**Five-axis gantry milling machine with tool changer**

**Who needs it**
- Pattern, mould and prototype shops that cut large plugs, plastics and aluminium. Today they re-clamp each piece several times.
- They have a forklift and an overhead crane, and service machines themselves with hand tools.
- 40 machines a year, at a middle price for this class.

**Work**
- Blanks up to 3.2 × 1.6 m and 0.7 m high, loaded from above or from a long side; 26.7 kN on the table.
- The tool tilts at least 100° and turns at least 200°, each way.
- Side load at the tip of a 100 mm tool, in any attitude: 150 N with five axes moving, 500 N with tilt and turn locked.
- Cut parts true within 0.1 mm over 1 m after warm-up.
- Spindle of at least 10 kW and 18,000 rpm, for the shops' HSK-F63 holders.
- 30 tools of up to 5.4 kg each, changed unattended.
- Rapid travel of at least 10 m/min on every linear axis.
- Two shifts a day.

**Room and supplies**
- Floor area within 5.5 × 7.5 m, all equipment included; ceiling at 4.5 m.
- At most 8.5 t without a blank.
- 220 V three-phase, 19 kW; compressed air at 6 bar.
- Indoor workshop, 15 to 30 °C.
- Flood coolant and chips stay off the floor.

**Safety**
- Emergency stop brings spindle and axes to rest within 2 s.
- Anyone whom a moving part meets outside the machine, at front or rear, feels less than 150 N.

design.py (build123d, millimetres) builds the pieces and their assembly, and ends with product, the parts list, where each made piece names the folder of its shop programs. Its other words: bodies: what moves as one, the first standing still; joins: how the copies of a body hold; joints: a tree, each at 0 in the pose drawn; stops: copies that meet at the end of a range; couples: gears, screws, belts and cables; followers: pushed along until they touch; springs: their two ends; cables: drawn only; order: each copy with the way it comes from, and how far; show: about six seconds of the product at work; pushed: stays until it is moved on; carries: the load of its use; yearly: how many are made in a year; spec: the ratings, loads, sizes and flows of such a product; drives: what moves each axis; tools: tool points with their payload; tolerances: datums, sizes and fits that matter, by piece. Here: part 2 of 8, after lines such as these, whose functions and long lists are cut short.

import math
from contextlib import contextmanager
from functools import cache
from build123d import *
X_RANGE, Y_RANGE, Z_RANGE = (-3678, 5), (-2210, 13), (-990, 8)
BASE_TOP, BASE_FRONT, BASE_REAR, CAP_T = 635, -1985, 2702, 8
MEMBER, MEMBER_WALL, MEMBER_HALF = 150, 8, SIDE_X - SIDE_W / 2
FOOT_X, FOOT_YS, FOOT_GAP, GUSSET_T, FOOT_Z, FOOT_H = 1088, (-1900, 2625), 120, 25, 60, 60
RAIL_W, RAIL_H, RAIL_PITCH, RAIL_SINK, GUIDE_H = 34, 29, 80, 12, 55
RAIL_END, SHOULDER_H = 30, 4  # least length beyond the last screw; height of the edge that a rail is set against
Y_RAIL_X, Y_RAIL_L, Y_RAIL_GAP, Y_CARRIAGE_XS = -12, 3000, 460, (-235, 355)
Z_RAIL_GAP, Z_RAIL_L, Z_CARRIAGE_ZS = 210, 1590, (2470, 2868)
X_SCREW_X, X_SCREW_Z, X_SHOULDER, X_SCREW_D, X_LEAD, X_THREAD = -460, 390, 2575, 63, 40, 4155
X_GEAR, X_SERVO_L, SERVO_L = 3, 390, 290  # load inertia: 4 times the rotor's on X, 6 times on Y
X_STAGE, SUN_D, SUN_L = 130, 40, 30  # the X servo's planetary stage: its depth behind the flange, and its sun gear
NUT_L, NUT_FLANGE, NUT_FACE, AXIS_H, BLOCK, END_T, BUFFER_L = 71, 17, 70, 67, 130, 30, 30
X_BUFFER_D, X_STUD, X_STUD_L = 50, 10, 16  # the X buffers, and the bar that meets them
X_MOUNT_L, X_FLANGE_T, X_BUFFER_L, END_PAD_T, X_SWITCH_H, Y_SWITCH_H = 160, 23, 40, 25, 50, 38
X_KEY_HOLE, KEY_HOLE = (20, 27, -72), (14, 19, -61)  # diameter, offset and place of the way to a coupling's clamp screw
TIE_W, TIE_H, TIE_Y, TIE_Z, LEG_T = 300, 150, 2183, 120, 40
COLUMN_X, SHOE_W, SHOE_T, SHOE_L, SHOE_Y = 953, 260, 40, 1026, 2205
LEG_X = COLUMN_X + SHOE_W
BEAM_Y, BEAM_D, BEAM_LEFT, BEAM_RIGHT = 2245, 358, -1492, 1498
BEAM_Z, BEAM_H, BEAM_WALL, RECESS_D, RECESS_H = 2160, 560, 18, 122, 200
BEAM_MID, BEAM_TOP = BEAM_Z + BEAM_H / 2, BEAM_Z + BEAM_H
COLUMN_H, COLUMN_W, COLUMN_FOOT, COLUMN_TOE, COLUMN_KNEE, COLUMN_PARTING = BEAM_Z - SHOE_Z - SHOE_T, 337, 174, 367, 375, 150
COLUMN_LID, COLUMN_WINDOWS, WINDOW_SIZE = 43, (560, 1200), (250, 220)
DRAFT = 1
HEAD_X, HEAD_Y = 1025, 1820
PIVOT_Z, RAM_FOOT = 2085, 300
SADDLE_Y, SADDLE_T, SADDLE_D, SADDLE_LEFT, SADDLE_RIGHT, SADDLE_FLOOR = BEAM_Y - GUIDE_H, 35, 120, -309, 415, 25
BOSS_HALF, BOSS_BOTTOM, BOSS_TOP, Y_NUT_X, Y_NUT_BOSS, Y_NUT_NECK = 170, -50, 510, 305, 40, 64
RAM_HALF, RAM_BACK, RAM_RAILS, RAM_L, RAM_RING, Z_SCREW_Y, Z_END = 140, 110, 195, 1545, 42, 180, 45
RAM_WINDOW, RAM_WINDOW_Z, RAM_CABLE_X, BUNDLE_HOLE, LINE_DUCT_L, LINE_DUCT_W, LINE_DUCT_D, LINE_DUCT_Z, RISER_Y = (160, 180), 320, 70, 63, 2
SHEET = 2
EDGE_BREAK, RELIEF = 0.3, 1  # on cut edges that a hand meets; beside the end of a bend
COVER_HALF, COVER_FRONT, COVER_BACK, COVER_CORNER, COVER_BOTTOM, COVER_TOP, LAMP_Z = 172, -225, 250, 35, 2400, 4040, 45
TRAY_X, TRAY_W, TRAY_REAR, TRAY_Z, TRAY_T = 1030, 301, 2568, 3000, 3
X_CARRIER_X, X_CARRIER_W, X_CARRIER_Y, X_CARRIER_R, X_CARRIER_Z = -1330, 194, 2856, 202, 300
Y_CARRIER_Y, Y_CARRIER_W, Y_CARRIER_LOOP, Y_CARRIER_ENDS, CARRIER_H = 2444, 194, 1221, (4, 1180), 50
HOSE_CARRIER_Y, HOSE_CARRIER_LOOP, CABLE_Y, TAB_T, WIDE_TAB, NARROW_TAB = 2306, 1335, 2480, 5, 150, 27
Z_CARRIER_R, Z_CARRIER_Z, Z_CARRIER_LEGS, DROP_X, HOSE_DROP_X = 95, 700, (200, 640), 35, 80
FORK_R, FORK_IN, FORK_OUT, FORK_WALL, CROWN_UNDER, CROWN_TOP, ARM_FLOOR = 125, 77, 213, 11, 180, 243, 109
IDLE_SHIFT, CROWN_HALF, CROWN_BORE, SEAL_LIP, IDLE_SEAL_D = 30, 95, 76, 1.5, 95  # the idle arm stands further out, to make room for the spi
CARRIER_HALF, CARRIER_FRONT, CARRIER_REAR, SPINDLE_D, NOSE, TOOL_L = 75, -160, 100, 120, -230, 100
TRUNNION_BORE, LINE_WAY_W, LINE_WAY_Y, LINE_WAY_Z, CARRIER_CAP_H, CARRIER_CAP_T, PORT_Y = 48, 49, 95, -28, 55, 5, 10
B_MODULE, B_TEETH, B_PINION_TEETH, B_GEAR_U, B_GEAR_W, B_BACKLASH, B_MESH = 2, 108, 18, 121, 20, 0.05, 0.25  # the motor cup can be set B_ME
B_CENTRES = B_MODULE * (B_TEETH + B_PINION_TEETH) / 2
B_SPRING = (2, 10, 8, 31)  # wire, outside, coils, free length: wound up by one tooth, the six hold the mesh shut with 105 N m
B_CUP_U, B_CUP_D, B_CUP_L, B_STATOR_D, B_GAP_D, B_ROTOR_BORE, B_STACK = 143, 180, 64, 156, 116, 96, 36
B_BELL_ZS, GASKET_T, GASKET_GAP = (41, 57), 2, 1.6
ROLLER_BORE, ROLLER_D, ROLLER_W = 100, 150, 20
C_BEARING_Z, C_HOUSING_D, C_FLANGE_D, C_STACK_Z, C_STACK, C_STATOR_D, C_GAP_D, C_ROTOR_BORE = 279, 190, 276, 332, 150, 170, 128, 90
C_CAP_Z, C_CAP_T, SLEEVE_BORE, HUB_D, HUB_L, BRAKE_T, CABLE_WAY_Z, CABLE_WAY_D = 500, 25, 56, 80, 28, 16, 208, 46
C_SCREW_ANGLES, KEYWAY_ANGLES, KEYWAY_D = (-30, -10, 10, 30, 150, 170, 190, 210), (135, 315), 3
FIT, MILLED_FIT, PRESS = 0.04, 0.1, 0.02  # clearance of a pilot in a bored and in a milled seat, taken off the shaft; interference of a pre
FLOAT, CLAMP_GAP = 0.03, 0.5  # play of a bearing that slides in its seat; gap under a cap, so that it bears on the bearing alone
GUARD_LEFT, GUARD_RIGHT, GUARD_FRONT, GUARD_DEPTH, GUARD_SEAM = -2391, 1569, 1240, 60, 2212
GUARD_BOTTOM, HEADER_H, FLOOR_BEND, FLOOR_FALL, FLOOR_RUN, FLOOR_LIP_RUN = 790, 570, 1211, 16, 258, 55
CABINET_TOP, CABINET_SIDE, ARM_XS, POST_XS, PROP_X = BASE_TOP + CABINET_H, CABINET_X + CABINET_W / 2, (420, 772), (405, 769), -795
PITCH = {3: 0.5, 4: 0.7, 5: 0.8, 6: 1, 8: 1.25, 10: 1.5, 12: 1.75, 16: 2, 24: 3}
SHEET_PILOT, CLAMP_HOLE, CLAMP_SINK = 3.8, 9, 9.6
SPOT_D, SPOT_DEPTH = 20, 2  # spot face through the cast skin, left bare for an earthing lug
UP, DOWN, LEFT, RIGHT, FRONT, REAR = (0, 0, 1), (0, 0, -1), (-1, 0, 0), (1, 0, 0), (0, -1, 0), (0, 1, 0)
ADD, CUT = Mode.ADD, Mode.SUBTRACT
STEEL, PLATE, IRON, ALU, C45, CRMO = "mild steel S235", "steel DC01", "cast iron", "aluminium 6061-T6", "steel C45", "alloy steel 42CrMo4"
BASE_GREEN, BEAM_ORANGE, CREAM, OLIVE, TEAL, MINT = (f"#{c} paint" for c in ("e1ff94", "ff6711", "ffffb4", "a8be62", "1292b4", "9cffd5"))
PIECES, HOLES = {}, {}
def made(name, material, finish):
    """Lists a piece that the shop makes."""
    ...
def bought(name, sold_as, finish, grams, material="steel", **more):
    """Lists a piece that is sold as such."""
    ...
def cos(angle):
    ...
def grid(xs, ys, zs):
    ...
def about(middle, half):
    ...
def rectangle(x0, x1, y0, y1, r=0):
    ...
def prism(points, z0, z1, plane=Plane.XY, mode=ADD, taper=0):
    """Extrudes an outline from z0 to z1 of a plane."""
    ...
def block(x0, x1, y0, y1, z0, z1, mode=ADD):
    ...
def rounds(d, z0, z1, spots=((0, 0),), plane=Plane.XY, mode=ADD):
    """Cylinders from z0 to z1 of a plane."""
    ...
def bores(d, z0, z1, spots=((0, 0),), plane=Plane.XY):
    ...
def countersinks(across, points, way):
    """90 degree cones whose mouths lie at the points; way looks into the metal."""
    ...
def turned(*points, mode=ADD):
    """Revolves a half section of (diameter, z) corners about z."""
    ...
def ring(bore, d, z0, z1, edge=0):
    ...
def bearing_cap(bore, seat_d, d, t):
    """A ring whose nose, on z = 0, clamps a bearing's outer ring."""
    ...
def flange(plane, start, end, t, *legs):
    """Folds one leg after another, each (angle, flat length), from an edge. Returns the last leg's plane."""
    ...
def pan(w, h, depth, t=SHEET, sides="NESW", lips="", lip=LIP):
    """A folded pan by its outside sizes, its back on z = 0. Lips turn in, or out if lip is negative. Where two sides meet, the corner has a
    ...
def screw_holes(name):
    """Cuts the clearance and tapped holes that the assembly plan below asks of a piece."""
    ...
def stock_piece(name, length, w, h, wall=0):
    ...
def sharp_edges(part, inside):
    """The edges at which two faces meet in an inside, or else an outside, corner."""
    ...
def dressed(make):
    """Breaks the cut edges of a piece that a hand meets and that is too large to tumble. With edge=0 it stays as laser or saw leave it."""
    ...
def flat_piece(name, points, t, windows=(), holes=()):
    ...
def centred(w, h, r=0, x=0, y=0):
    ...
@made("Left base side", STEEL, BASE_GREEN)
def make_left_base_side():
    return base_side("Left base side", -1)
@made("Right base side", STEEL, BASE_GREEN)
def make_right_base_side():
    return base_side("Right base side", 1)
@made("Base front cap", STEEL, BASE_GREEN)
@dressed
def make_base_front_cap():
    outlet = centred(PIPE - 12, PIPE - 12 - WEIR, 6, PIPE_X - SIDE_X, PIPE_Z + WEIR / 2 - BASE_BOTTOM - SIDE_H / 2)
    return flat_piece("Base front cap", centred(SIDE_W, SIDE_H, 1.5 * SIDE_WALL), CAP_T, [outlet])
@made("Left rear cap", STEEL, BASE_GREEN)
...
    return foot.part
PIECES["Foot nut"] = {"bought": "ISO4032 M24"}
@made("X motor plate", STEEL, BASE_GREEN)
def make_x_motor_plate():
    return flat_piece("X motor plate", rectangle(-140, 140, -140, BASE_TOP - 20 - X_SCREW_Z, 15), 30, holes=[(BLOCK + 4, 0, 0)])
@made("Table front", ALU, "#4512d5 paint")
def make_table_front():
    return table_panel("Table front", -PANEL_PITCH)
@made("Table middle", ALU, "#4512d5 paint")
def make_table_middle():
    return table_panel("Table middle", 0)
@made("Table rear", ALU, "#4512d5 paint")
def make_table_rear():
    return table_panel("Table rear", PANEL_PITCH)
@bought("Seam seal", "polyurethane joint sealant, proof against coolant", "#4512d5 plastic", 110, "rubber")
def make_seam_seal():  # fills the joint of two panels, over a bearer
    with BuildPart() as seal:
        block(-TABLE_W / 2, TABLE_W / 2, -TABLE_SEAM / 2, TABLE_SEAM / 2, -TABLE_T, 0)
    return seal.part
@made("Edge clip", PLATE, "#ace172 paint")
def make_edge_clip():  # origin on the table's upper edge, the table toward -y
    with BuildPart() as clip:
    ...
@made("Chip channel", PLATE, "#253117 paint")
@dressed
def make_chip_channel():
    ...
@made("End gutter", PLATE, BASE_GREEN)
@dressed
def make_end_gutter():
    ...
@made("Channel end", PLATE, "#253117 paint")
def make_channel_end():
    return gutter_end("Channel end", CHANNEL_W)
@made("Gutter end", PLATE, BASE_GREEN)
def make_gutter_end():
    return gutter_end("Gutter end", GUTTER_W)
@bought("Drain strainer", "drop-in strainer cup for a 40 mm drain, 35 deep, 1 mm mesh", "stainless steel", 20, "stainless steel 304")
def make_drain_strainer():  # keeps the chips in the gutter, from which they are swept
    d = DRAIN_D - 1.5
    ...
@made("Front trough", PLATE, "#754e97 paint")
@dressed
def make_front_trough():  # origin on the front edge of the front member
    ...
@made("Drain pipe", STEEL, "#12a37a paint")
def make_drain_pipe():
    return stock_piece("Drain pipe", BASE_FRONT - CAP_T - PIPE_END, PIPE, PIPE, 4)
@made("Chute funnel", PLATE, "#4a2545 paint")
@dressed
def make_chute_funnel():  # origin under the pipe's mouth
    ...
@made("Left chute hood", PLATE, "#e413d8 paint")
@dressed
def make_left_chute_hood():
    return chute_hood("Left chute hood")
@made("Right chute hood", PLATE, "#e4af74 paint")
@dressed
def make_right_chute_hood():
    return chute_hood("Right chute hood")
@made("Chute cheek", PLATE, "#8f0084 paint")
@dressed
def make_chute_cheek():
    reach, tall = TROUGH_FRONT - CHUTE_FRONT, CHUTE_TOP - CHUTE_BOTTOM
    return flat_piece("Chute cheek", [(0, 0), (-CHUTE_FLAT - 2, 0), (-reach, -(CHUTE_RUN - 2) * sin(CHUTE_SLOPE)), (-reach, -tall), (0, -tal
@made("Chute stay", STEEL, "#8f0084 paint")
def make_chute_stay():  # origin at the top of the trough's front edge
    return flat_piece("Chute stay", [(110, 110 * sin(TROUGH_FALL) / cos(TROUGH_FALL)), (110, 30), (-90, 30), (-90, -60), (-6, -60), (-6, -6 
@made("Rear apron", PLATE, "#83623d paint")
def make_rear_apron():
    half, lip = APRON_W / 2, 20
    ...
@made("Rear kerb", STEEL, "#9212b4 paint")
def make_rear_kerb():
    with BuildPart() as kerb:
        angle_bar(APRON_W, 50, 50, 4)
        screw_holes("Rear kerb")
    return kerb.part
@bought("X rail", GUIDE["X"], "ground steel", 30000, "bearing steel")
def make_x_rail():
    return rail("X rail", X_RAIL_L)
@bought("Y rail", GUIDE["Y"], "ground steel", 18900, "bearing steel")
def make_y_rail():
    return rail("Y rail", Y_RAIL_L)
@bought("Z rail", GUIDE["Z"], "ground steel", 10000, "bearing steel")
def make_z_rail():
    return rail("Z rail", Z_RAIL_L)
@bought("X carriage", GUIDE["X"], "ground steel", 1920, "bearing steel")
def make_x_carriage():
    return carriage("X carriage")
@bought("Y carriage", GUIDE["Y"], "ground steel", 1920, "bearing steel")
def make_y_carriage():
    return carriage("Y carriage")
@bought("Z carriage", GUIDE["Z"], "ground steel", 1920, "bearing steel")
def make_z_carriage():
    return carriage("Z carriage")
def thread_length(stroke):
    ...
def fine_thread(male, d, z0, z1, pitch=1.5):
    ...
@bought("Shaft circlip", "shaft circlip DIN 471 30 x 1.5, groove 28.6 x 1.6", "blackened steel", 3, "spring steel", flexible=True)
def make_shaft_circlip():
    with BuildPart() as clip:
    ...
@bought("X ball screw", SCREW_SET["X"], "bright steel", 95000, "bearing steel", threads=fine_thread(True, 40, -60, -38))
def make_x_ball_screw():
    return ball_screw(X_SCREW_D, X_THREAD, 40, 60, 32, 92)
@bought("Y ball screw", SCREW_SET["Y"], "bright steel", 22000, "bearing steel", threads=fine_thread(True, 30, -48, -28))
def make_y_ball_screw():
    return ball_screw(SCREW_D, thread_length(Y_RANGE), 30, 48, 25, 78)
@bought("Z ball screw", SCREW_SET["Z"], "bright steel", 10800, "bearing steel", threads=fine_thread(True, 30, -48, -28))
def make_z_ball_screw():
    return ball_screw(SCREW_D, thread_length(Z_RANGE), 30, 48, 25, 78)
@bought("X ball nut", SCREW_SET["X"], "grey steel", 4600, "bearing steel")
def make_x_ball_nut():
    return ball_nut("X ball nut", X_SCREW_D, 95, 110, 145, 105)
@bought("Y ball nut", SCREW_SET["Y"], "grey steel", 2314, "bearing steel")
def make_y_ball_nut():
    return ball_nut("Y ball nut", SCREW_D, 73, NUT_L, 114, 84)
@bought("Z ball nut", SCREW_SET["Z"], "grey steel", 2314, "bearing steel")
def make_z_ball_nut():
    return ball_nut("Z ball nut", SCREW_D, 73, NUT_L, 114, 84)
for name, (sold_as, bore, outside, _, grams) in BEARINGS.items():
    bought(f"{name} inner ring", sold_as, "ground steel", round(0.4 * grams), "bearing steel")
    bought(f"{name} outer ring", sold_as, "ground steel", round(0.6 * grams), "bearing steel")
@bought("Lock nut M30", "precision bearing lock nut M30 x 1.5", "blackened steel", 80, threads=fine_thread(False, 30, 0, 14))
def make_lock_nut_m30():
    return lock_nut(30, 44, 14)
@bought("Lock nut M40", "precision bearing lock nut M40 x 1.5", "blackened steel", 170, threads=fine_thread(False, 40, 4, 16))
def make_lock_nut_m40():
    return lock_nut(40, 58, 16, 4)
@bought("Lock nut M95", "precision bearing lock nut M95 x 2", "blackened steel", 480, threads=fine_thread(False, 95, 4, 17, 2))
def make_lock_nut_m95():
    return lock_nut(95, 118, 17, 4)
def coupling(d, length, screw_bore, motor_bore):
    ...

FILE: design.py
@bought("X coupling", "bellows coupling with clamp hubs 32 / 35, 150 N m", "aluminium", 850, "aluminium")
def make_x_coupling():
    return coupling(80, 64, 32, 35)


@bought("Coupling", "bellows coupling with clamp hubs 25 / 24, 60 N m", "aluminium", 300, "aluminium")
def make_coupling():
    return coupling(56, 56, 25, 24)


def servo_case(name, size, length, pilot, shaft):
    """The flange's face on z = 0, the body below it; power and encoder sockets on the side at +x."""
    with BuildPart() as case:
        prism(centred(size, size, 0.06 * size), -0.1 * size, 0)
        prism(centred(size, size, -0.3 * size), 45 - length, -0.1 * size)
        rounds(0.8 * size, -length, 45 - length)
        rounds(pilot - FIT, 0, 4)
        rounds(0.16 * size, 0.3 * size, 0.48 * size, [(-0.13 * size, 24 - length), (0.13 * size, 24 - length)], Plane.YZ)
        bores(shaft + 0.4, -0.7 * length, 4)
        bores(size / 2 + 1, -0.65 * length - 1, 1 - 0.2 * length)
        screw_holes(name)
    return case.part


def servo_rotor(size, shaft, out, length, key=0):
    with BuildPart() as rotor:
        turned((0, 0.2 - 0.7 * length), (shaft, 0.2 - 0.7 * length), (shaft, out, -0.5), (0, out))
        rounds(size / 2, -0.65 * length, -0.2 * length)
        if key:
            block(0, shaft / 2 + 0.4 * key, -key / 2, key / 2, out - 21, out - 1)
    return rotor.part


SERVO = {"X": f"AC servo gear motor 180 flange, 2.9 kW, 18.6 N m, 45 N m peak, 1500 rpm, 24 A, 56 A peak, planetary {X_GEAR} to 1 within 1 arcmin, absolute encoder, brake 24 N m",
         "Y": "AC servo motor 130 flange, 2.3 kW, 15 N m, 45 N m peak, 1500 rpm, absolute encoder, brake 20 N m",
         "Z": "AC servo motor 130 flange, 2.3 kW, 15 N m, 45 N m peak, 1500 rpm, absolute encoder, brake 20 N m",
         "Carousel": "AC servo gear motor 90 flange, 400 W, planetary 40 to 1, 48 N m, absolute encoder, brake 1.3 N m"}


@bought("X servo", SERVO["X"], "#3cbf11 paint", 26000)
def make_x_servo():
    return servo_case("X servo", 180, X_SERVO_L, 114.3, 35)


@bought("X servo shaft", SERVO["X"], "bright steel", 2200)
def make_x_servo_shaft():  # the gearbox's output and planet carrier; the planets aren't drawn
    with BuildPart() as shaft:
        turned((0, 65), (35, 65, -0.5), (35, -0.2 * X_SERVO_L), (90, -0.2 * X_SERVO_L), (90, -X_STAGE), (SUN_D + 0.4, -X_STAGE), (SUN_D + 0.4, SUN_L - X_STAGE), (0, SUN_L - X_STAGE))
    return shaft.part


@bought("X servo rotor", SERVO["X"], "bright steel", 3300)
def make_x_servo_rotor():  # its sun gear runs in the planet carrier
    front, back, end = -X_STAGE - 1, -0.65 * X_SERVO_L, 0.2 - 0.7 * X_SERVO_L
    with BuildPart() as rotor:
        turned((0, front + SUN_L), (SUN_D, front + SUN_L, -0.5), (SUN_D, front), (90, front), (90, back), (35, back), (35, end), (0, end))
    return rotor.part


@bought("Y servo", SERVO["Y"], "black paint", 12000)
def make_y_servo():
    return servo_case("Y servo", BLOCK, SERVO_L, 110, 24)


@bought("Y servo rotor", SERVO["Y"], "bright steel", 3200)
def make_y_servo_rotor():
    return servo_rotor(BLOCK, 24, 50, SERVO_L)


@bought("Z servo", SERVO["Z"], "black paint", 12000)
def make_z_servo():
    return servo_case("Z servo", BLOCK, SERVO_L, 110, 24)


@bought("Z servo rotor", SERVO["Z"], "bright steel", 3200)
def make_z_servo_rotor():
    return servo_rotor(BLOCK, 24, 50, SERVO_L)


@made("X motor housing", C45, "#e11211 paint")
def make_x_motor_housing():
    back, neck = -X_MOUNT_L, X_FLANGE_T - X_MOUNT_L
    with BuildPart() as housing:
        turned((90, 0, -0.8), (BLOCK, 0, -1), (BLOCK, neck), (240, neck, -1), (240, back, -1), (114.3, back, -0.8), (114.3, back + 6), (96, back + 6),
               (96, -50), (74, -50), (74, -40), (90, -40))
        bores(X_KEY_HOLE[0], 0, BLOCK / 2, [X_KEY_HOLE[1:]], Plane.YZ)
        screw_holes("X motor housing")
    return housing.part


@made("X bearing cap", C45, "blackened steel")
def make_x_bearing_cap():
    with BuildPart() as cap:
        bearing_cap(74, 90, BLOCK, 12)
        screw_holes("X bearing cap")
    return cap.part


@made("Bearing cap", C45, "blackened steel")
def make_bearing_cap():
    with BuildPart() as cap:
        bearing_cap(52, 62, 90, 10)
        screw_holes("Bearing cap")
    return cap.part


@made("Motor block", STEEL, "blackened steel")
def make_motor_block():  # thrust bearing at z = 0, coupling inside, the servo's pilot at the far end
    with BuildPart() as piece:
        block(-BLOCK / 2, BLOCK / 2, -AXIS_H, BLOCK / 2, -BLOCK, 0)
        bores(62, -30, 0)
        bores(52, -38, -30)
        bores(70, -BLOCK, -38)
        bores(110, -BLOCK, 5 - BLOCK)
        bores(KEY_HOLE[0], -BLOCK / 2, 0, [KEY_HOLE[1:]], Plane.XZ)
        screw_holes("Motor block")
    return piece.part


@made("End block", STEEL, "blackened steel")
def make_end_block():  # its bearing slides as the screw warms
    with BuildPart() as piece:
        block(-BLOCK / 2, BLOCK / 2, -AXIS_H, BLOCK / 2, 0, END_T)
        bores(62 + FLOAT, 0, END_T)
        screw_holes("End block")
    return piece.part


@made("X end block", STEEL, "blackened steel")
def make_x_end_block():
    with BuildPart() as piece:
        block(-BLOCK / 2, BLOCK / 2, -45, BASE_TOP - MEMBER - END_PAD_T - X_SCREW_Z, 0, 40)
        bores(62 + FLOAT, 0, 40)
        screw_holes("X end block")
    return piece.part


@made("Nut housing", STEEL, "blackened steel")
def make_nut_housing():
    with BuildPart() as piece:
        block(-BLOCK / 2, BLOCK / 2, -48, NUT_FACE, -NUT_L, 0)
        bores(73.5, -NUT_L, 0)
        screw_holes("Nut housing")
    return piece.part


def buffer(d, length, stud, stud_l):
    with BuildPart() as piece:
        turned((0, -stud_l), (stud, -stud_l), (stud, 0), (d, 0), (d, length, 3), (0, length))
    return piece.part


@bought("Buffer", "rubber buffer 25 x 30, stud M6 x 12", "black rubber", 25, "rubber NR", threads=fine_thread(True, 6, 0, -12, 1))
def make_buffer():
    return buffer(25, BUFFER_L, 6, 12)


@bought("Wide buffer", "rubber buffer 40 x 30, stud M8 x 14", "black rubber", 65, "rubber NR", threads=fine_thread(True, 8, 0, -14, 1.25))
def make_wide_buffer():  # at the ends of Y and Z that have no home switch
    return buffer(40, BUFFER_L, 8, 14)


@bought("X buffer", f"rubber buffer {X_BUFFER_D} x {X_BUFFER_L}, stud M{X_STUD} x {X_STUD_L}", "black rubber", 130, "rubber NR", threads=fine_thread(True, X_STUD, 0, -X_STUD_L, PITCH[X_STUD]))
def make_x_buffer():
    return buffer(X_BUFFER_D, X_BUFFER_L, X_STUD, X_STUD_L)


def proximity_switch(name):
    with BuildPart() as switch:
        block(-20, 20, -13, 13, 0, 26)
        rounds(8, 20, 30, [(0, 13)], Plane.YZ)
        screw_holes(name)
    return switch.part


@bought("Home switch", "inductive proximity switch, block 40 x 26 x 26, range 10, 24 V PNP, M8 plug", "yellow plastic", 30, "PBT")
def make_home_switch():
    return proximity_switch("Home switch")


@bought("Z switch", "inductive proximity switch, block 40 x 26 x 26 with tapped back, range 10, 24 V PNP, M8 plug", "yellow plastic", 30, "PBT")
def make_z_switch():
    return proximity_switch("Z switch")


# ======================================================================== bridge
@made("Cross tie", STEEL, BASE_GREEN)
def make_cross_tie():
    return stock_piece("Cross tie", 2 * LEG_X, TIE_W, TIE_H, 8)


LEG_H = GUARD_BOTTOM - SHEET - TIE_Z + TIE_H / 2
BUFFER_BAR_L = FOOT_YS[1] - FOOT_YS[0] - FOOT_GAP - 2 * GUSSET_T - 2 * X_BUFFER_L - (X_RANGE[1] - X_RANGE[0])
BUFFER_BAR_Y = sum(FOOT_YS) / 2 - sum(X_RANGE) / 2


@made("Tie leg", STEEL, BASE_GREEN)
@dressed
def make_tie_leg():
    return stock_piece("Tie leg", LEG_H, TIE_W, LEG_T)


@made("Buffer bar", STEEL, BASE_GREEN)
def make_buffer_bar():
    return stock_piece("Buffer bar", BUFFER_BAR_L, X_BUFFER_D, X_BUFFER_D)


@made("X nut plate", STEEL, BASE_GREEN)
def make_x_nut_plate():
    foot = TIE_Z + TIE_H / 2 - X_SCREW_Z
    return flat_piece("X nut plate", [(-110, foot), (110, foot), (110, 80, 30), (-110, 80, 30)], 40, holes=[(98, 0, 0)])


@made("Nut gusset", STEEL, BASE_GREEN)
def make_nut_gusset():
    return flat_piece("Nut gusset", [(0, 0), (105, 0), (105, 15), (15, 140), (0, 140)], 12)


@made("Left floor arm", STEEL, BASE_GREEN)
@dressed
def make_left_floor_arm():
    return stock_piece("Left floor arm", -GUARD_LEFT - LEG_X - LEG_T, 80, 50, 5)


@made("Right floor arm", STEEL, BASE_GREEN)
@dressed
def make_right_floor_arm():
    return stock_piece("Right floor arm", GUARD_RIGHT - LEG_X - LEG_T, 80, 50, 5)


@made("Left shoe", STEEL, "#ff12ff paint")
@dressed
def make_left_shoe():
    return stock_piece("Left shoe", SHOE_L, SHOE_W, SHOE_T)


@made("Right shoe", STEEL, "#beffff paint")
@dressed
def make_right_shoe():
    return stock_piece("Right shoe", SHOE_L, SHOE_W, SHOE_T)


def drafted(points, plane, below, above, mode=ADD):
    """Extrudes an outline both ways from a parting plane, with draft."""
    for reach in (-below, above):
        if reach:
            prism(points, 0, reach, plane, mode, DRAFT)


COLUMN_PADS = ((-COLUMN_TOE, -145), (255, BEAM_D)), ((0, 90), (268, BEAM_D))
COLUMN_CLAMPS = [(x, y) for x in (50, 160) for y in (130, 225)]


@cache
def column_body(stock=0):
    """The right column without its hollow; origin at its inner face, under the beam's face, on the shoe."""
    (toe, heel), (lip, back) = COLUMN_PADS
    low, high, relief = -6, COLUMN_H + 6, 8
    side = [(toe[0], low), (toe[1], low), (toe[1] + relief, relief, 8), (heel[0] - relief, relief, 8), (heel[0], low), (BEAM_D, low),
            (BEAM_D, COLUMN_H - 1), (BEAM_D - 7, high), (back[0], high),  # a cast chamfer takes the edge off the rear pad
            (back[0] - relief, COLUMN_H - relief, 8), (lip[1] + relief, COLUMN_H - relief, 8), (lip[1], high), (0, high), (0, COLUMN_KNEE, 60), (-COLUMN_TOE, 22)]
    with BuildPart() as body:
        drafted(side, Plane.YZ.offset(COLUMN_PARTING), COLUMN_PARTING, COLUMN_W - COLUMN_PARTING)
        prism([(0, -stock), (COLUMN_FOOT, -stock), (COLUMN_FOOT, 4), (COLUMN_W, COLUMN_KNEE - 40), (COLUMN_W, COLUMN_H + stock), (0, COLUMN_H + stock)],
              -BEAM_D - 1, COLUMN_TOE + 1, Plane.XZ, Mode.INTERSECT)
    return body.part


@cache
def column_core(prints=0):
    top, wall = COLUMN_H - COLUMN_LID, 16
    with BuildPart() as core:
        prism([(-270, 52, 8), (BEAM_D - 20, 52, 12), (BEAM_D - 20, top, 12), (20, top, 12), (20, COLUMN_KNEE - 12), (-270, 82, 8)], 0, COLUMN_W, Plane.YZ)
        prism([(wall, 0), (COLUMN_FOOT - 20, 0), (COLUMN_W - wall, COLUMN_KNEE - 30), (COLUMN_W - wall, COLUMN_H), (wall, COLUMN_H)], -BEAM_D, COLUMN_TOE, Plane.XZ, Mode.INTERSECT)
        for z in COLUMN_WINDOWS:  # core prints, and the way to the beam's screws
            prism(centred(*WINDOW_SIZE, 30, BEAM_D / 2, z), COLUMN_W - wall - 4, COLUMN_W + prints + 1, Plane.YZ, taper=2)
    return core.part


def column(name, left):
    with BuildPart() as piece:
        add(column_body())
        add(column_core(), mode=CUT)
        bores(CLAMP_HOLE, 0, COLUMN_H, COLUMN_CLAMPS)
        if left:
            mirror(about=Plane.YZ, mode=Mode.REPLACE)
        screw_holes(name)
    return piece.part


@made("Left column", IRON, "#323a1b paint")
def make_left_column():
    return column("Left column", True)


@made("Right column", IRON, "#1d1d35 paint")
def make_right_column():
    return column("Right column", False)


DOWEL_D, DOWEL_L, SHOE_DOWELS, BEAM_DOWELS = 12, 60, [(85, -250), (85, 310)], [(168, 45), (168, 315)]  # from a column's origin
PIECES["Dowel"] = {"bought": f"ISO2338 {DOWEL_D}x{DOWEL_L}"}


@cache
def make_dowel():
    with BuildPart() as pin:
        turned((0, 0), (DOWEL_D, 0, -1.2), (DOWEL_D, DOWEL_L, -1.2), (0, DOWEL_L))
    return pin.part


@made("Column cover", PLATE, "#323a1b paint")
def make_column_cover():
    return flat_piece("Column cover", centred(WINDOW_SIZE[0] + 50, WINDOW_SIZE[1] + 60, 12), SHEET)


Y_SHOULDER = HEAD_X + Y_NUT_X - NUT_L / 2 + Y_RANGE[0] - BUFFER_L
BEAM_FACE, BEAM_SEAT = 10, 945
Y_RAIL_EDGE = (BEAM_H - Y_RAIL_GAP - RAIL_W) / 2  # the lower rail stands on a shoulder, and the upper one is set parallel to it
BEAM_RAIL_PADS = [(Y_RAIL_EDGE - 12, Y_RAIL_EDGE + RAIL_W + 5), about(BEAM_H / 2 + Y_RAIL_GAP / 2, 22)]
Y_CABLE_HOLE = (BEAM_LEFT + 70, BEAM_H / 2 + 65)
BEAM_SCREW_PADS = [(Y_SHOULDER - BLOCK - 4, Y_SHOULDER + 4), about(Y_SHOULDER + thread_length(Y_RANGE) + END_T / 2, END_T / 2 + 4)]
BEAM_CLAMPS = grid((-600, 700), about(BEAM_H / 2, 50), 0), [(200, 230), (500, 230), (-700, 230)]
BEAM_MOUTHS = {FRONT: [(x, BEAM_D - abs(z - BEAM_H / 2) * math.tan(math.radians(DRAFT)), z) for x, z, _ in BEAM_CLAMPS[0]],  # those that lie open to the hand
               DOWN: [(x, y, BEAM_H) for x, y in BEAM_CLAMPS[1]]}
(HEAD_LANE, BRIDGE_LANE), BEAM_RISER, HOSE_RISER = about(X_CARRIER_X, 40), Y_CARRIER_ENDS[0] - 130, -270
BEAM_EARTH = (X_CARRIER_X, CABLE_Y - BEAM_Y - 55)
BEAM_CABLE_HOLES = [(BUNDLE_HOLE, BEAM_RISER, CABLE_Y - BEAM_Y), (BUNDLE_HOLE, HEAD_LANE, CABLE_Y - BEAM_Y), (50, BRIDGE_LANE, CABLE_Y - BEAM_Y), (25, HOSE_RISER, HOSE_CARRIER_Y - BEAM_Y)]  # diameter, x, y


@cache
def beam_body(stock=0):
    """Origin under the machine's middle, on the rail seats and the column seats."""
    plan = rectangle(BEAM_LEFT, BEAM_RIGHT, -60, BEAM_D)
    with BuildPart() as body:
        drafted(plan, Plane.XY.offset(BEAM_H / 2), BEAM_H / 2 + stock, BEAM_H / 2)
        prism([(-BEAM_SEAT - 8, -10), (BEAM_SEAT + 8, -10), (BEAM_SEAT - 8, 6), (8 - BEAM_SEAT, 6)], -BEAM_D - 10, 70, Plane.XZ, CUT)
    return body.part


@cache
def beam_face_core(stock=0):
    """Forms the front: two rail seats and the screw's recess with its two pads."""
    (a, b), (c, d) = BEAM_RAIL_PADS
    a, b, c, d, (low, high) = a + 0.4 * stock, b - 0.4 * stock, c + 0.4 * stock, d - 0.4 * stock, about(BEAM_H / 2, RECESS_H / 2)
    slope = 0.4 * (BEAM_FACE + stock)
    shoulder = [(-stock, a)] if stock else [(-SHOULDER_H, a + 0.4 * SHOULDER_H), (-SHOULDER_H, Y_RAIL_EDGE), (0, Y_RAIL_EDGE)]
    front = [(-70, -20), (BEAM_FACE, -20), (BEAM_FACE, a - slope), *shoulder, (-stock, b), (BEAM_FACE, b + slope), (BEAM_FACE, low, 8), (RECESS_D + 6, low, 10), (RECESS_D + 6, high, 10),
             (BEAM_FACE, high, 8), (BEAM_FACE, c - slope), (-stock, c), (-stock, d), (BEAM_FACE, d + slope), (BEAM_FACE, BEAM_H + 20), (-70, BEAM_H + 20)]
    with BuildPart() as core:
        prism(front, BEAM_LEFT - 1, BEAM_RIGHT + 1, Plane.YZ)
        for x0, x1 in BEAM_SCREW_PADS:
            block(x0, x1, RECESS_D - stock, RECESS_D + 10, *about(BEAM_H / 2, BLOCK / 2 + 4), CUT)
    return core.part


@cache
def beam_core(prints=0):
    w, low, high = BEAM_WALL, *about(BEAM_H / 2, RECESS_H / 2 + BEAM_WALL)
    section = [(32, w + 6, 12), (BEAM_D - w - 4, w + 6, 12), (BEAM_D - w - 4, BEAM_H - w, 12), (32, BEAM_H - w, 12), (32, high, 12), (RECESS_D + 26, high, 12), (RECESS_D + 26, low, 12), (32, low, 12)]
    with BuildPart() as core:
        prism(section, BEAM_LEFT + 24, BEAM_RIGHT - 24, Plane.YZ)
        for s in (-1, 1):  # a thicker floor takes the columns' screws
            block(s * BEAM_SEAT, s * BEAM_RIGHT, 0, BEAM_D, 0, 44, CUT)
        rounds(160, BEAM_LEFT - prints - 1, BEAM_RIGHT + prints + 1, [(245, BEAM_H / 2)], Plane.YZ)
    return core.part


@made("Beam", IRON, BEAM_ORANGE)
def make_beam():
    with BuildPart() as beam:
        add(beam_body())
        add([beam_face_core(), beam_core()], mode=CUT)
        bores(CLAMP_HOLE, -BEAM_D, 0, BEAM_CLAMPS[0], Plane.XZ)
        bores(CLAMP_HOLE, 0, BEAM_H, BEAM_CLAMPS[1])
        for way, mouths in BEAM_MOUTHS.items():
            countersinks(CLAMP_SINK, mouths, way)
        for d, x, y in BEAM_CABLE_HOLES:
            bores(d, BEAM_H - 30, BEAM_H, [(x, y)])
        bores(40, -RECESS_D - 40, -RECESS_D, [Y_CABLE_HOLE], Plane.XZ)  # the Y servo's leads
        bores(SPOT_D, BEAM_H - SPOT_DEPTH, BEAM_H, [BEAM_EARTH])
        screw_holes("Beam")
    return beam.part


def carrier_run(legs, r, width, high):
    """A closed, link-free cable carrier: its loop about the origin, its legs along +x at y = -r and y = r."""
    for half, side, past, mode in ((high / 2, width / 2, 0, ADD), (high / 2 - TAB_T, width / 2 - TAB_T, 1, CUT)):
        out, inner, a, b = r + half, r - half, legs[0] + past, legs[1] + past
        prism([(a, -out), (a, -inner), (-inner, -inner, inner), (-inner, inner, inner), (b, inner), (b, out), (-out, out, out), (-out, -out, out)], -side, side, mode=mode)


Y_CARRIER_R, X_CARRIER_REACH = (TRAY_Z - BEAM_TOP) / 2, X_CARRIER_R + CARRIER_H / 2
X_CARRIER_LEGS = (BEAM_TOP - 40 - X_CARRIER_Z, CABINET_TOP - 70 - X_CARRIER_Z)


@bought("X cable carrier", "link-free cable carrier 194 x 50, R 200 both ways, 4.8 m, with end tabs", "#5883a6 plastic", 13700, "TPU")
def make_x_cable_carrier():  # it hangs as a loop, which opens to a span of 4.1 m at the far end of X
    top, tab = X_CARRIER_LEGS[0] + 43, about(0, WIDE_TAB / 2)
    with BuildPart() as carrier:
        carrier_run(X_CARRIER_LEGS, X_CARRIER_R, X_CARRIER_W, CARRIER_H)
        block(X_CARRIER_LEGS[0], top, -X_CARRIER_REACH, TAB_T - X_CARRIER_REACH, *tab)
        block(top, top + TAB_T, -X_CARRIER_REACH - 70, TAB_T - X_CARRIER_REACH, *tab)
        block(X_CARRIER_LEGS[1], X_CARRIER_LEGS[1] + 60, X_CARRIER_REACH, X_CARRIER_REACH - TAB_T, *tab)
        screw_holes("X cable carrier")
    return carrier.part


def lying_carrier(legs, width, high, tab_w, tab_l):
    with BuildPart() as carrier:
        carrier_run(legs, Y_CARRIER_R, width, high)
        for y, leg in zip((-Y_CARRIER_R, Y_CARRIER_R), legs):
            block(leg, leg + tab_l, y - high / 2, y - high / 2 + TAB_T, *about(0, tab_w / 2))
    return carrier.part


@bought("Y cable carrier", "link-free cable carrier 194 x 50, R 140, 1.8 m, with end tabs", "#ff8736 plastic", 4800, "TPU")
def make_y_cable_carrier():
    return lying_carrier([Y_CARRIER_LOOP - x for x in Y_CARRIER_ENDS], Y_CARRIER_W, CARRIER_H, WIDE_TAB, 70)


HOSE_CARRIER_ENDS = (-170, 1185)


@bought("Hose carrier", "link-free cable carrier 27 x 30, R 140, 2.1 m, with end tabs", "#ff6711 plastic", 1200, "TPU")
def make_hose_carrier():
    return lying_carrier([HOSE_CARRIER_LOOP - x for x in HOSE_CARRIER_ENDS], NARROW_TAB, 30, NARROW_TAB, 50)


Z_CARRIER_ROOM = -COVER_FRONT - SHEET - RAM_HALF


@bought("Z cable carrier", "link-free cable carrier 73 x 45, R 95, 1.1 m, with side tabs", "black plastic", 1500, "TPU")
def make_z_cable_carrier():
    with BuildPart() as carrier:
        carrier_run(Z_CARRIER_LEGS, Z_CARRIER_R, Z_CARRIER_ROOM - 2 * TAB_T, 45)
        for s, leg in zip((-1, 1), Z_CARRIER_LEGS):
            block(leg - 15, leg + 45, *about(s * Z_CARRIER_R, NARROW_TAB / 2), s * Z_CARRIER_ROOM / 2, s * (Z_CARRIER_ROOM / 2 - TAB_T))
    return carrier.part

def carrier_clamp(name, tab):  # its feet stand 1 clear, so that the screws press it on the tab
    with BuildPart() as clamp:
        prism(centred(tab + 36, 24, 3), 1, 2 * TAB_T)
        block(-tab / 2, tab / 2, -12, 12, 0, TAB_T, CUT)
        screw_holes(name)
    return clamp.part


@bought("Wide carrier clamp", "saddle clamp for a 150 x 5 carrier tab", BEAM_ORANGE, 70, "aluminium")
def make_wide_carrier_clamp():
    return carrier_clamp("Wide carrier clamp", WIDE_TAB)


@bought("Narrow carrier clamp", "saddle clamp for a 27 x 5 carrier tab", BEAM_ORANGE, 30, "aluminium")
def make_narrow_carrier_clamp():
    return carrier_clamp("Narrow carrier clamp", NARROW_TAB)


X_BRACKET_X, X_BRACKET_Y = -1286, 2528


@made("X carrier bracket", PLATE, "#ff5e09 paint")
@dressed
def make_x_carrier_bracket():
    with BuildPart() as bracket:
        pan(360, 140, 50, 3, "EW")
        prism(centred(160, 76, 8, X_CARRIER_X - X_BRACKET_X, CABLE_Y - X_BRACKET_Y), 0, 3, mode=CUT)
        screw_holes("X carrier bracket")
    return bracket.part


WAY_COVER_L, WAY_COVER_EDGE = 1480, RECESS_H / 2 + 12


@made("Way cover", PLATE, BEAM_ORANGE)
@dressed
def make_way_cover():  # shields the Y screw but for the saddle's neck; origin on the beam's face, at the screw's height
    half = WAY_COVER_L / 2
    with BuildPart() as cover:
        prism(rectangle(-half, half, WAY_COVER_EDGE + 2 * SHEET, WAY_COVER_EDGE + 28), 0, SHEET)
        flange(Plane.XY, (-half, WAY_COVER_EDGE + 2 * SHEET), (half, WAY_COVER_EDGE + 2 * SHEET), SHEET, (90, 26), (-90, WAY_COVER_EDGE - Y_NUT_NECK / 2 - 7))
        screw_holes("Way cover")
    return cover.part


# ======================================================================== saddle and ram
SADDLE_BACK, BAND = 4, 45
SADDLE_PADS = [centred(110, 74, 6, x, s * Y_RAIL_GAP / 2) for x in Y_CARRIAGE_XS for s in (-1, 1)] + [rectangle(-150, 150, BOSS_TOP - 18, BOSS_TOP + 2, 4)]
SADDLE_CLAMPS = grid((-250, 220), (-110, 110), 0)


@cache
def saddle_body(stock=0):
    """Origin on the Y carriages, at the height of the Y screw, behind the ram's middle."""
    parting, half = Plane.XZ.offset(SADDLE_BACK), BOSS_HALF + 6
    with BuildPart() as body:
        drafted(rectangle(SADDLE_LEFT, SADDLE_RIGHT, *about(0, BEAM_H / 2 - 5), 10), parting, 0, SADDLE_T - SADDLE_BACK)
        drafted(rectangle(-half, half, BOSS_BOTTOM, BOSS_TOP + 5, 10), parting, 0, SADDLE_D - SADDLE_BACK + stock)
        for pad in SADDLE_PADS:
            drafted(pad, parting, SADDLE_BACK + stock, 0)
        drafted(centred(76, Y_NUT_NECK, 6, Y_NUT_X), parting, SADDLE_BACK + Y_NUT_BOSS + stock, 0)
    return body.part


@cache
def saddle_core(prints=0):
    with BuildPart() as core:
        drafted(rectangle(-150, 150, BOSS_BOTTOM + 22, BOSS_TOP - 22, 12), Plane.XZ.offset(SADDLE_BACK), prints, SADDLE_D - SADDLE_BACK - SADDLE_FLOOR)
    return core.part


@made("Saddle", IRON, "#12792a paint")
def make_saddle():
    with BuildPart() as saddle:
        add(saddle_body())
        add(saddle_core(), mode=CUT)
        for s in (-1, 1):  # seats of the head cover
            block(s * BOSS_HALF, s * (BOSS_HALF + 10), -SADDLE_D, BAND - SADDLE_D, BOSS_BOTTOM, BOSS_TOP + 10, CUT)
        chamfer([e for e in sharp_edges(saddle.part, inside=False) if e.center().Y < BAND - SADDLE_D + 0.1], EDGE_BREAK)  # round the rim and those seats
        bores(CLAMP_HOLE, 0, SADDLE_T, SADDLE_CLAMPS, Plane.XZ)
        countersinks(CLAMP_SINK, [(x, -SADDLE_T, z) for x, z, _ in SADDLE_CLAMPS], REAR)
        screw_holes("Saddle")
    return saddle.part


Z_SHOULDER = Z_END + END_T + thread_length(Z_RANGE)
RAM_PADS = [(Z_END - 2, Z_END + END_T + 3), (Z_SHOULDER - 4, Z_SHOULDER + BLOCK + 4)]
RAM_CLAMPS = [(0, 500), (0, 950)], [(-108, -110), (108, -110), (0, 128)]
RAM_CABLE_Z = Z_CARRIER_Z + Z_CARRIER_LEGS[1] + 130


@cache
def ram_body(stock=0):
    """Origin on the C axis, on the face that takes the head."""
    with BuildPart() as body:
        drafted(rectangle(-RAM_HALF, RAM_HALF, -6, RAM_L + 60), Plane.XZ, RAM_BACK, RAM_HALF)
        prism(rectangle(-RAM_HALF + 1, RAM_HALF - 1, -5, RAM_RING), 0, -RAM_HALF - 4, Plane.XZ, taper=DRAFT)
        for s in (-1, 1):
            prism(rectangle(*about(s * Z_RAIL_GAP / 2, 26), -3.5, RAM_L - 2), -RAM_BACK, -RAM_RAILS - max(stock, SHOULDER_H * (s < 0)), Plane.XZ, taper=DRAFT)
            prism(rectangle(*about(s * RAM_HALF, 45), -20, 14), RAM_HALF, RAM_HALF - 45, Plane.XZ, CUT, DRAFT)  # clamps lie here while the end is faced
        prism(rectangle(-20, 20, -20, 14), -RAM_HALF - 5, -RAM_BACK - 2, Plane.XZ, CUT, DRAFT)
        for pad in RAM_PADS:
            prism(rectangle(-67, 67, *pad), -RAM_BACK, AXIS_H - Z_SCREW_Y - stock, Plane.XZ, taper=3)
        if not stock:  # the foot is faced; the core's head forms the top
            block(-200, 200, -200, 200, 0, RAM_L, Mode.INTERSECT)
    return body.part


@cache
def ram_core(prints=0):
    with BuildPart() as core:
        prism(rectangle(-122, 122, -124, 96, 14), RAM_RING, RAM_L + prints + 1)
        rounds(C_HOUSING_D - 8, -prints - 7, RAM_RING)
        for size, r, x, z in ((RAM_WINDOW, 25, 0, RAM_WINDOW_Z), ((BUNDLE_HOLE, BUNDLE_HOLE), 25, RAM_CABLE_X, RAM_CABLE_Z)):  # to the C brake and encoder; for the head's lines
            prism(centred(*(v + 2 for v in size), r, x, z), 120, RAM_HALF + prints / 2 + 1, Plane.XZ, taper=2)
    return core.part


@made("Ram", IRON, "#d8d8d0 paint")
def make_ram():
    with BuildPart() as ram:
        add(ram_body())
        add(ram_core(), mode=CUT)
        bores(C_HOUSING_D, 0, RAM_RING)
        block(-(Z_RAIL_GAP + RAIL_W) / 2, 0, RAM_RAILS, RAM_RAILS + SHOULDER_H, 0, RAM_L, CUT)  # the left rail lies against a shoulder
        bores(CLAMP_HOLE, -RAM_BACK, RAM_HALF, RAM_CLAMPS[0], Plane.XZ)
        bores(CLAMP_HOLE, 0, RAM_RING, RAM_CLAMPS[1])
        bores(SPOT_D, RAM_HALF - SPOT_DEPTH, RAM_HALF, [(0, RAM_CABLE_Z)], Plane.XZ)
        screw_holes("Ram")
    return ram.part


@made("Ram cover", PLATE, "#d8d8d0 paint")
def make_ram_cover():  # reached with the ram down
    return flat_piece("Ram cover", centred(RAM_WINDOW[0] + 50, RAM_WINDOW[1] + 50, 12), SHEET)


@made("Line duct", PLATE, TEAL)
def make_line_duct():  # welded inside the head cover, it keeps the lines off the ram
    with BuildPart() as duct:
        pan(LINE_DUCT_L, LINE_DUCT_W, LINE_DUCT_D, sides="NS")
    return duct.part


COVER_H, COVER_RETURN = COVER_TOP - COVER_BOTTOM, 40
COVER_SETBACK = 2 * SHEET * math.tan(math.radians(22.5))
COVER_SEAM = COVER_FRONT + COVER_CORNER + COVER_RETURN


@made("Head cover front", PLATE, TEAL)
@dressed
def make_head_cover_front():
    half, corner = COVER_HALF - COVER_CORNER - COVER_SETBACK, COVER_CORNER / cos(45) - 2 * COVER_SETBACK
    with BuildPart() as cover:
        prism(rectangle(-half, half, -COVER_H / 2, COVER_H / 2), 0, SHEET)
        for s in (-1, 1):
            flange(Plane.XY, (s * half, -s * COVER_H / 2), (s * half, s * COVER_H / 2), SHEET, (45, corner), (45, COVER_RETURN - COVER_SETBACK))
        with Locations(*[(0, COVER_H / 2 - 80 - 22 * k) for k in range(8)]):  # vents for the Z servo
            Box(200, 8, 10, mode=CUT)
        bores(12, 0, SHEET, [(0, LAMP_Z - COVER_H / 2)])
        screw_holes("Head cover front")
    return cover.part


@made("Head cover side", PLATE, TEAL)
@dressed
def make_head_cover_side():
    tab, top = COVER_BACK + BAND - 3, BEAM_MID + BOSS_TOP - COVER_BOTTOM
    return flat_piece("Head cover side", [(COVER_SEAM, 0), (tab, 0, 6), (tab, top, 6), (COVER_BACK, top, 4), (COVER_BACK, COVER_H - SHEET), (COVER_SEAM, COVER_H - SHEET)], SHEET)


COVER_BACK_Z = BEAM_MID + BOSS_TOP + 2


@made("Head cover back", PLATE, TEAL)
def make_head_cover_back():
    half, notch = COVER_HALF - SHEET, TRAY_Z - TRAY_T - COVER_BACK_Z
    return flat_piece("Head cover back", [(-half, notch + 40), (LINE_DUCT_D - half, notch + 40, 4), (LINE_DUCT_D - half, notch), (half, notch),  # the head's lines come in at the left
                                          (half, COVER_TOP - COVER_BACK_Z), (-half, COVER_TOP - COVER_BACK_Z)], SHEET,
                      holes=[(12, -KEY_HOLE[1], PIVOT_Z + RAM_FOOT + Z_SHOULDER - KEY_HOLE[2] - COVER_BACK_Z)])  # for the key of the Z coupling


@made("Head cover top", PLATE, TEAL)
@dressed
def make_head_cover_top():  # a screwed lid, through which the Z servo is changed
    half, start = COVER_HALF - SHEET, COVER_SEAM + 4
    side = [(COVER_HALF, COVER_FRONT, -COVER_CORNER), (COVER_HALF, COVER_SEAM), (half - SHEET, COVER_SEAM), (half - SHEET, start), (half, start), (half, COVER_BACK)]
    with BuildPart() as lid:
        prism(side + [(-p[0], *p[1:]) for p in side[::-1]], 0, SHEET)
        flange(Plane.XY, (half, start), (half, COVER_BACK), SHEET, (-90, 26))
        flange(Plane.XY, (-half, COVER_BACK), (-half, start), SHEET, (-90, 26))
        screw_holes("Head cover top")
    return lid.part


@bought("Work light", "LED machine lamp 24 V 8 W, 80 x 60 x 22", "white plastic", 180, "aluminium")
def make_work_light():
    with BuildPart() as lamp:
        prism(centred(84, 60, 8), 0, 9)
        turned((0, 9), (44, 9), (30, 22, 4), (0, 22))
        screw_holes("Work light")
    return lamp.part


TRAY_L = TRAY_REAR - HEAD_Y - COVER_BACK - 1


@made("Saddle tray", PLATE, "#67a8b4 paint")
@dressed
def make_saddle_tray():  # upside down: x across, y from its rear edge forward
    half, wall = TRAY_W / 2 - 2 * TRAY_T, TRAY_REAR - SADDLE_Y - 10
    with BuildPart() as tray:
        prism([(-half, 0), (half, 0), (half, wall), (half - 4, wall), (half - 4, wall + 4), (half + 6, wall + 4), (half + 6, TRAY_L), (-half - 6, TRAY_L),
               (-half - 6, wall + 4), (4 - half, wall + 4), (4 - half, wall), (-half, wall)], 0, TRAY_T)
        flange(Plane.XY, (half, 0), (half, wall), TRAY_T, (90, 60))
        flange(Plane.XY, (-half, wall), (-half, 0), TRAY_T, (90, 60))
        bores(BUNDLE_HOLE, 0, TRAY_T, [(DROP_X, TRAY_REAR - CABLE_Y)])  # the cables go down here
        bores(20, 0, TRAY_T, [(HOSE_DROP_X, TRAY_REAR - HOSE_CARRIER_Y)])
        screw_holes("Saddle tray")
    return tray.part


@made("Tray bracket", STEEL, "#67a8b4 paint")
def make_tray_bracket():  # a comb with two gaps for the cables
    top, low = TRAY_Z - TRAY_T - BEAM_MID - BOSS_TOP, 8
    teeth = [(140, top), (115, top), (115, low, 4), (15, low, 4), (15, top), (-15, top), (-15, low, 4), (-115, low, 4), (-115, top), (-140, top)]
    return flat_piece("Tray bracket", [(-140, -22), (140, -22)] + teeth, 6)


# ======================================================================== head: C axis
@made("C sleeve", CRMO, "bright steel")
def make_c_sleeve():
    bearing, top = C_BEARING_Z, C_CAP_Z + C_CAP_T
    with BuildPart() as sleeve:
        turned((SLEEVE_BORE, CROWN_TOP - 5, -10), (90 - MILLED_FIT, CROWN_TOP - 5, -0.8), (90 - MILLED_FIT, CROWN_TOP), (150, CROWN_TOP, -1), (150, bearing - 10, -1.5), (118, bearing - 10), (118, bearing),
               (ROLLER_BORE, bearing), (ROLLER_BORE, bearing + ROLLER_W - 1, -0.5), (95, bearing + ROLLER_W - 1), (95, C_STACK_Z - 2, -1.2),  # M95 x 2 for the lock nut
               (C_ROTOR_BORE - FIT, C_STACK_Z - 2), (C_ROTOR_BORE - FIT, top - 10, -1.5), (HUB_D, top - 10), (HUB_D, top + HUB_L, -0.8), (SLEEVE_BORE, top + HUB_L, -1))
        screw_holes("C sleeve")
    return sleeve.part


PIECES["C sleeve"]["threads"] = fine_thread(True, 95, C_BEARING_Z + ROLLER_W + 3, C_STACK_Z - 2, 2)


@made("C housing", C45, "blackened steel")
def make_c_housing():  # of steel, so that it grows with the stator and the bearings as the motor warms
    bearing = C_BEARING_Z
    with BuildPart() as housing:
        turned((ROLLER_D, bearing, -0.8), (C_FLANGE_D, bearing, -1), (C_FLANGE_D, RAM_FOOT, -0.5), (C_HOUSING_D - MILLED_FIT, RAM_FOOT), (C_HOUSING_D - MILLED_FIT, RAM_FOOT + 20),
               (C_HOUSING_D - 1, RAM_FOOT + 23), (C_HOUSING_D - 1, C_CAP_Z, -0.8), (C_STATOR_D + 0.05, C_CAP_Z, -0.8), (C_STATOR_D + 0.05, C_STACK_Z), (C_STATOR_D - 5, C_STACK_Z),
               (C_STATOR_D - 5, C_STACK_Z - 14), (134, C_STACK_Z - 14), (134, bearing + ROLLER_W), (ROLLER_D, bearing + ROLLER_W))
        screw_holes("C housing")
    return housing.part


O_RING, O_RING_CORD, O_RING_GAP = 156, 2, 1.6
PIECES["C flange seal"] = {"bought": f"ORING {O_RING}x{O_RING_CORD}"}


@cache
def make_c_flange_seal():
    with BuildPart() as seal:
        Torus((O_RING + O_RING_CORD) / 2, O_RING_CORD / 2)
    return seal.part


@made("C seal ring", ALU, "aluminium")
def make_c_seal_ring():  # clamps the roller bearing and carries the lip seal; origin on the bearing
    with BuildPart() as piece:
        turned((134, 0, -0.5), (ROLLER_D - 1, 0), (ROLLER_D - 1, -CLAMP_GAP), (O_RING, -CLAMP_GAP), (O_RING, -O_RING_GAP), (204, -O_RING_GAP, -0.5), (204, -23, -1),
               (170, -23, -0.8), (170, -11), (154, -11), (154, -8), (134, -8))
        screw_holes("C seal ring")
    return piece.part


@made("C cap", C45, "blackened steel")
def make_c_cap():
    with BuildPart() as cap:
        turned((96, -4), (C_STATOR_D, -4, -0.8), (C_STATOR_D, 0), (C_HOUSING_D - 1, 0), (C_HOUSING_D - 1, C_CAP_T, -0.5), (100 - PRESS, C_CAP_T, -0.8), (100 - PRESS, C_CAP_T - 12), (96, C_CAP_T - 12))
        bores(11, -4, C_CAP_T, [(-78.5, 0)])  # motor leads
        screw_holes("C cap")
    return cap.part


def lip_seal(bore, outside, width):
    with BuildPart() as seal:
        turned((outside, 0, -0.5), (outside, width, -0.5), (outside - 4, width), (outside - 4, 2), (bore + 5, 2), (bore + 5, width - 3), (bore, width - 3), (bore + 2, 0))
    return seal.part


@bought("C seal", "radial shaft seal 150 x 170 x 12", "black rubber", 110, "rubber NBR")
def make_c_seal():
    return lip_seal(150, 170, 12)


@bought("B drive seal", "radial shaft seal 115 x 135 x 10", "black rubber", 75, "rubber NBR")
def make_b_drive_seal():
    return lip_seal(115, 135, 10)


@bought("B idle seal", f"radial shaft seal {HUB_D} x {IDLE_SEAL_D} x 8", "black rubber", 35, "rubber NBR")
def make_b_idle_seal():
    return lip_seal(HUB_D, IDLE_SEAL_D, 8)


def stator(outside, gap, stack, ends):
    with BuildPart() as piece:
        turned((gap, 0), (gap + 3, 0), (gap + 3, -ends, -2), (outside - 8, -ends, -2), (outside - 8, 0), (outside, 0), (outside, stack), (outside - 8, stack),
               (outside - 8, stack + ends, -2), (gap + 3, stack + ends, -2), (gap + 3, stack), (gap, stack))
        with Locations(*[Rot(0, 0, a) * Pos(outside / 2, 0, stack / 2) for a in KEYWAY_ANGLES]):
            Box(2 * KEYWAY_D, 6.1, stack, mode=CUT)  # set screws in these take the torque, should the bond let go
    return piece.part


def rotor(gap, bore, stack):
    with BuildPart() as piece:
        ring(bore, gap - 1.2, 0, stack)
        with Locations((0, 0, stack / 2)), PolarLocations(gap / 2, 22):
            Box(8, 0.8, stack, mode=CUT)  # between the magnets
    return piece.part


C_MOTOR = "frameless torque motor 170 x 150, bore 90, 85 N m, 250 N m peak, two keyways, Hall sensors"
B_MOTOR = "frameless torque motor 156 x 36, bore 96, 16.5 N m, 48 N m peak, two keyways, Hall sensors"


@bought("C stator", C_MOTOR, "copper", 11500, "laminated silicon steel")
def make_c_stator():
    return stator(C_STATOR_D, C_GAP_D, C_STACK, 11)


@bought("C rotor", C_MOTOR, "nickel", 7200, "steel ring with neodymium magnets")
def make_c_rotor():
    return rotor(C_GAP_D, C_ROTOR_BORE, C_STACK + 4)


@bought("Ring brake", "spring-applied pneumatic ring brake 210 N m, 360 N m with air on its booster port, bore 80, 145 x 16", "blackened steel", 1300)
def make_ring_brake():  # its face also keeps the outer ring of the bearing under it in its seat
    with BuildPart() as brake:
        turned((HUB_D + 0.1, 1), (96, 1), (96, 0), (145, 0, -0.5), (145, BRAKE_T, -0.5), (HUB_D + 0.1, BRAKE_T))
        screw_holes("Ring brake")
    return brake.part


ENCODER = "magnetic encoder ring and reader 150, bore 80, absolute 22 bit, with a battery-backed turn counter"


@bought("Encoder ring", ENCODER, "bright steel", 380)
def make_encoder_ring():  # centred on the hub and screwed to its end
    with BuildPart() as piece:
        turned((SLEEVE_BORE, 4), (HUB_D + MILLED_FIT, 4), (HUB_D + MILLED_FIT, 0), (92, 0), (92, 4), (144, 4), (144, 0), (150, 0), (150, 8), (SLEEVE_BORE, 8))
        screw_holes("Encoder ring")
    return piece.part


@bought("Encoder reader", ENCODER, "black plastic", 60, "aluminium")
def make_encoder_reader():
    with BuildPart() as reader:
        block(75.5, 91, -8, 8, 0, 32)
        block(75.5, 89, -20, 20, 0, 6)
        screw_holes("Encoder reader")
    return reader.part


# ======================================================================== head: fork, B axis and spindle
def fork_outline(inset):
    r = FORK_R - inset
    return [(-r, -r, r), (r, -r, r), (r, CROWN_TOP - inset, 20 if inset > 1 else 0), (-r, CROWN_TOP - inset, 20 if inset > 1 else 0)]

@made("Fork", ALU, "#d8d8d0 paint")
def make_fork():
    drive, idle = Plane.XZ, Plane((0, IDLE_SHIFT, 0), LEFT, REAR)
    with BuildPart() as fork:
        prism(fork_outline(0), -FORK_OUT - IDLE_SHIFT, FORK_OUT, drive)
        prism(rectangle(-FORK_IN, FORK_IN + IDLE_SHIFT, -2 * FORK_R, CROWN_UNDER, 12), -FORK_R, FORK_R, Plane.YZ, CUT)
        for s in (-1, 1):  # the way to the screws that hold the whole head to the ram
            block(s * CROWN_HALF, s * FORK_R, -FORK_IN, FORK_IN + IDLE_SHIFT, 0, CROWN_TOP, CUT)
        prism(fork_outline(FORK_WALL), ARM_FLOOR, FORK_OUT, idle, CUT)
        for d, z in ((100 - 2 * PRESS, ARM_FLOOR - 10), (IDLE_SEAL_D, FORK_IN + SEAL_LIP), (HUB_D + 6, FORK_IN)):  # bearing and seal each stop on a shoulder
            bores(d, z, ARM_FLOOR, plane=idle)
        bores(2 * (FORK_R - FORK_WALL), ARM_FLOOR, FORK_OUT, plane=drive)
        bores(B_CUP_D, B_CUP_U, FORK_OUT, [(0, B_CENTRES)], drive)
        prism(rectangle(-26, 26, 90, B_CENTRES + 84, 14), B_GEAR_U - 4, B_CUP_U, drive, CUT)  # room for the pinion and the motor's leads
        bores(ROLLER_D + MILLED_FIT, ARM_FLOOR - ROLLER_W, ARM_FLOOR, plane=drive)  # the bearing finds the line of the idle side, and is then clamped
        bores(135, FORK_IN + SEAL_LIP, ARM_FLOOR, plane=drive)
        bores(125, FORK_IN, ARM_FLOOR, plane=drive)
        bores(90, CROWN_TOP - 6, CROWN_TOP)
        bores(CROWN_BORE, CROWN_UNDER + 4, CROWN_TOP)
        bores(CABLE_WAY_D, -IDLE_SHIFT, ARM_FLOOR, [(0, CABLE_WAY_Z)], idle)
        bores(14, 0, B_GEAR_U, [(0, B_CENTRES + 72)], drive)
        screw_holes("Fork")
    return fork.part


@made("Fork cover", "aluminium 5052-H32", TEAL)
def make_fork_cover():
    return flat_piece("Fork cover", fork_outline(0.5), 3)


@made("Fork gasket", "rubber NBR", "black rubber")
def make_fork_gasket():  # the cover squeezes it by a fifth
    return flat_piece("Fork gasket", fork_outline(0.5), GASKET_T, [fork_outline(FORK_WALL)])


CARRIER_SECTION = rectangle(-CARRIER_HALF, CARRIER_HALF, -CARRIER_HALF, CARRIER_HALF + IDLE_SHIFT, -20)
LINE_WAY, CAP_ROOM = rectangle(*about(0, LINE_WAY_W / 2), 40, LINE_WAY_Y, 10.5), rectangle(-42, 42, -48, LINE_WAY_Y + 2, 10.5)
LINE_MOUTH = rectangle(*about(0, LINE_WAY_W / 2), -TRUNNION_BORE / 2, TRUNNION_BORE / 2 + 8, 10.5)  # behind the idle trunnion, with room for the lines to bend


@made("Spindle carrier", ALU, "#d8d8d0 paint")
def make_spindle_carrier():
    idle = Plane((0, IDLE_SHIFT, 0), LEFT, REAR)
    with BuildPart() as carrier:
        prism(CARRIER_SECTION, CARRIER_FRONT, CARRIER_REAR)
        bores(SPINDLE_D + 2, (CARRIER_FRONT + CARRIER_REAR) / 2, CARRIER_REAR)
        bores(SPINDLE_D, CARRIER_FRONT, CARRIER_REAR)
        prism(LINE_WAY, LINE_WAY_Z, CARRIER_REAR, mode=CUT)  # the lines run up beside the spindle to its rear
        bores(ROLLER_BORE, CARRIER_HALF - 3, CARRIER_HALF, plane=Plane.XZ)
        bores(HUB_D, CARRIER_HALF - 3, CARRIER_HALF, plane=idle)
        prism(LINE_MOUTH, CARRIER_HALF - 24, CARRIER_HALF, idle, CUT)
        screw_holes("Spindle carrier")
    return carrier.part


@made("Carrier cap", ALU, "aluminium")
def make_carrier_cap():  # with B tilted it comes off, and every plug of the spindle lies open
    with BuildPart() as cap:
        prism(CARRIER_SECTION, 0, CARRIER_CAP_H)
        prism(CAP_ROOM, 0, CARRIER_CAP_H - CARRIER_CAP_T, mode=CUT)
        screw_holes("Carrier cap")
    return cap.part


B_TIP_D, SPRING_POCKET_D = B_MODULE * (B_TEETH + 2), B_SPRING[1] / 2 + 0.2
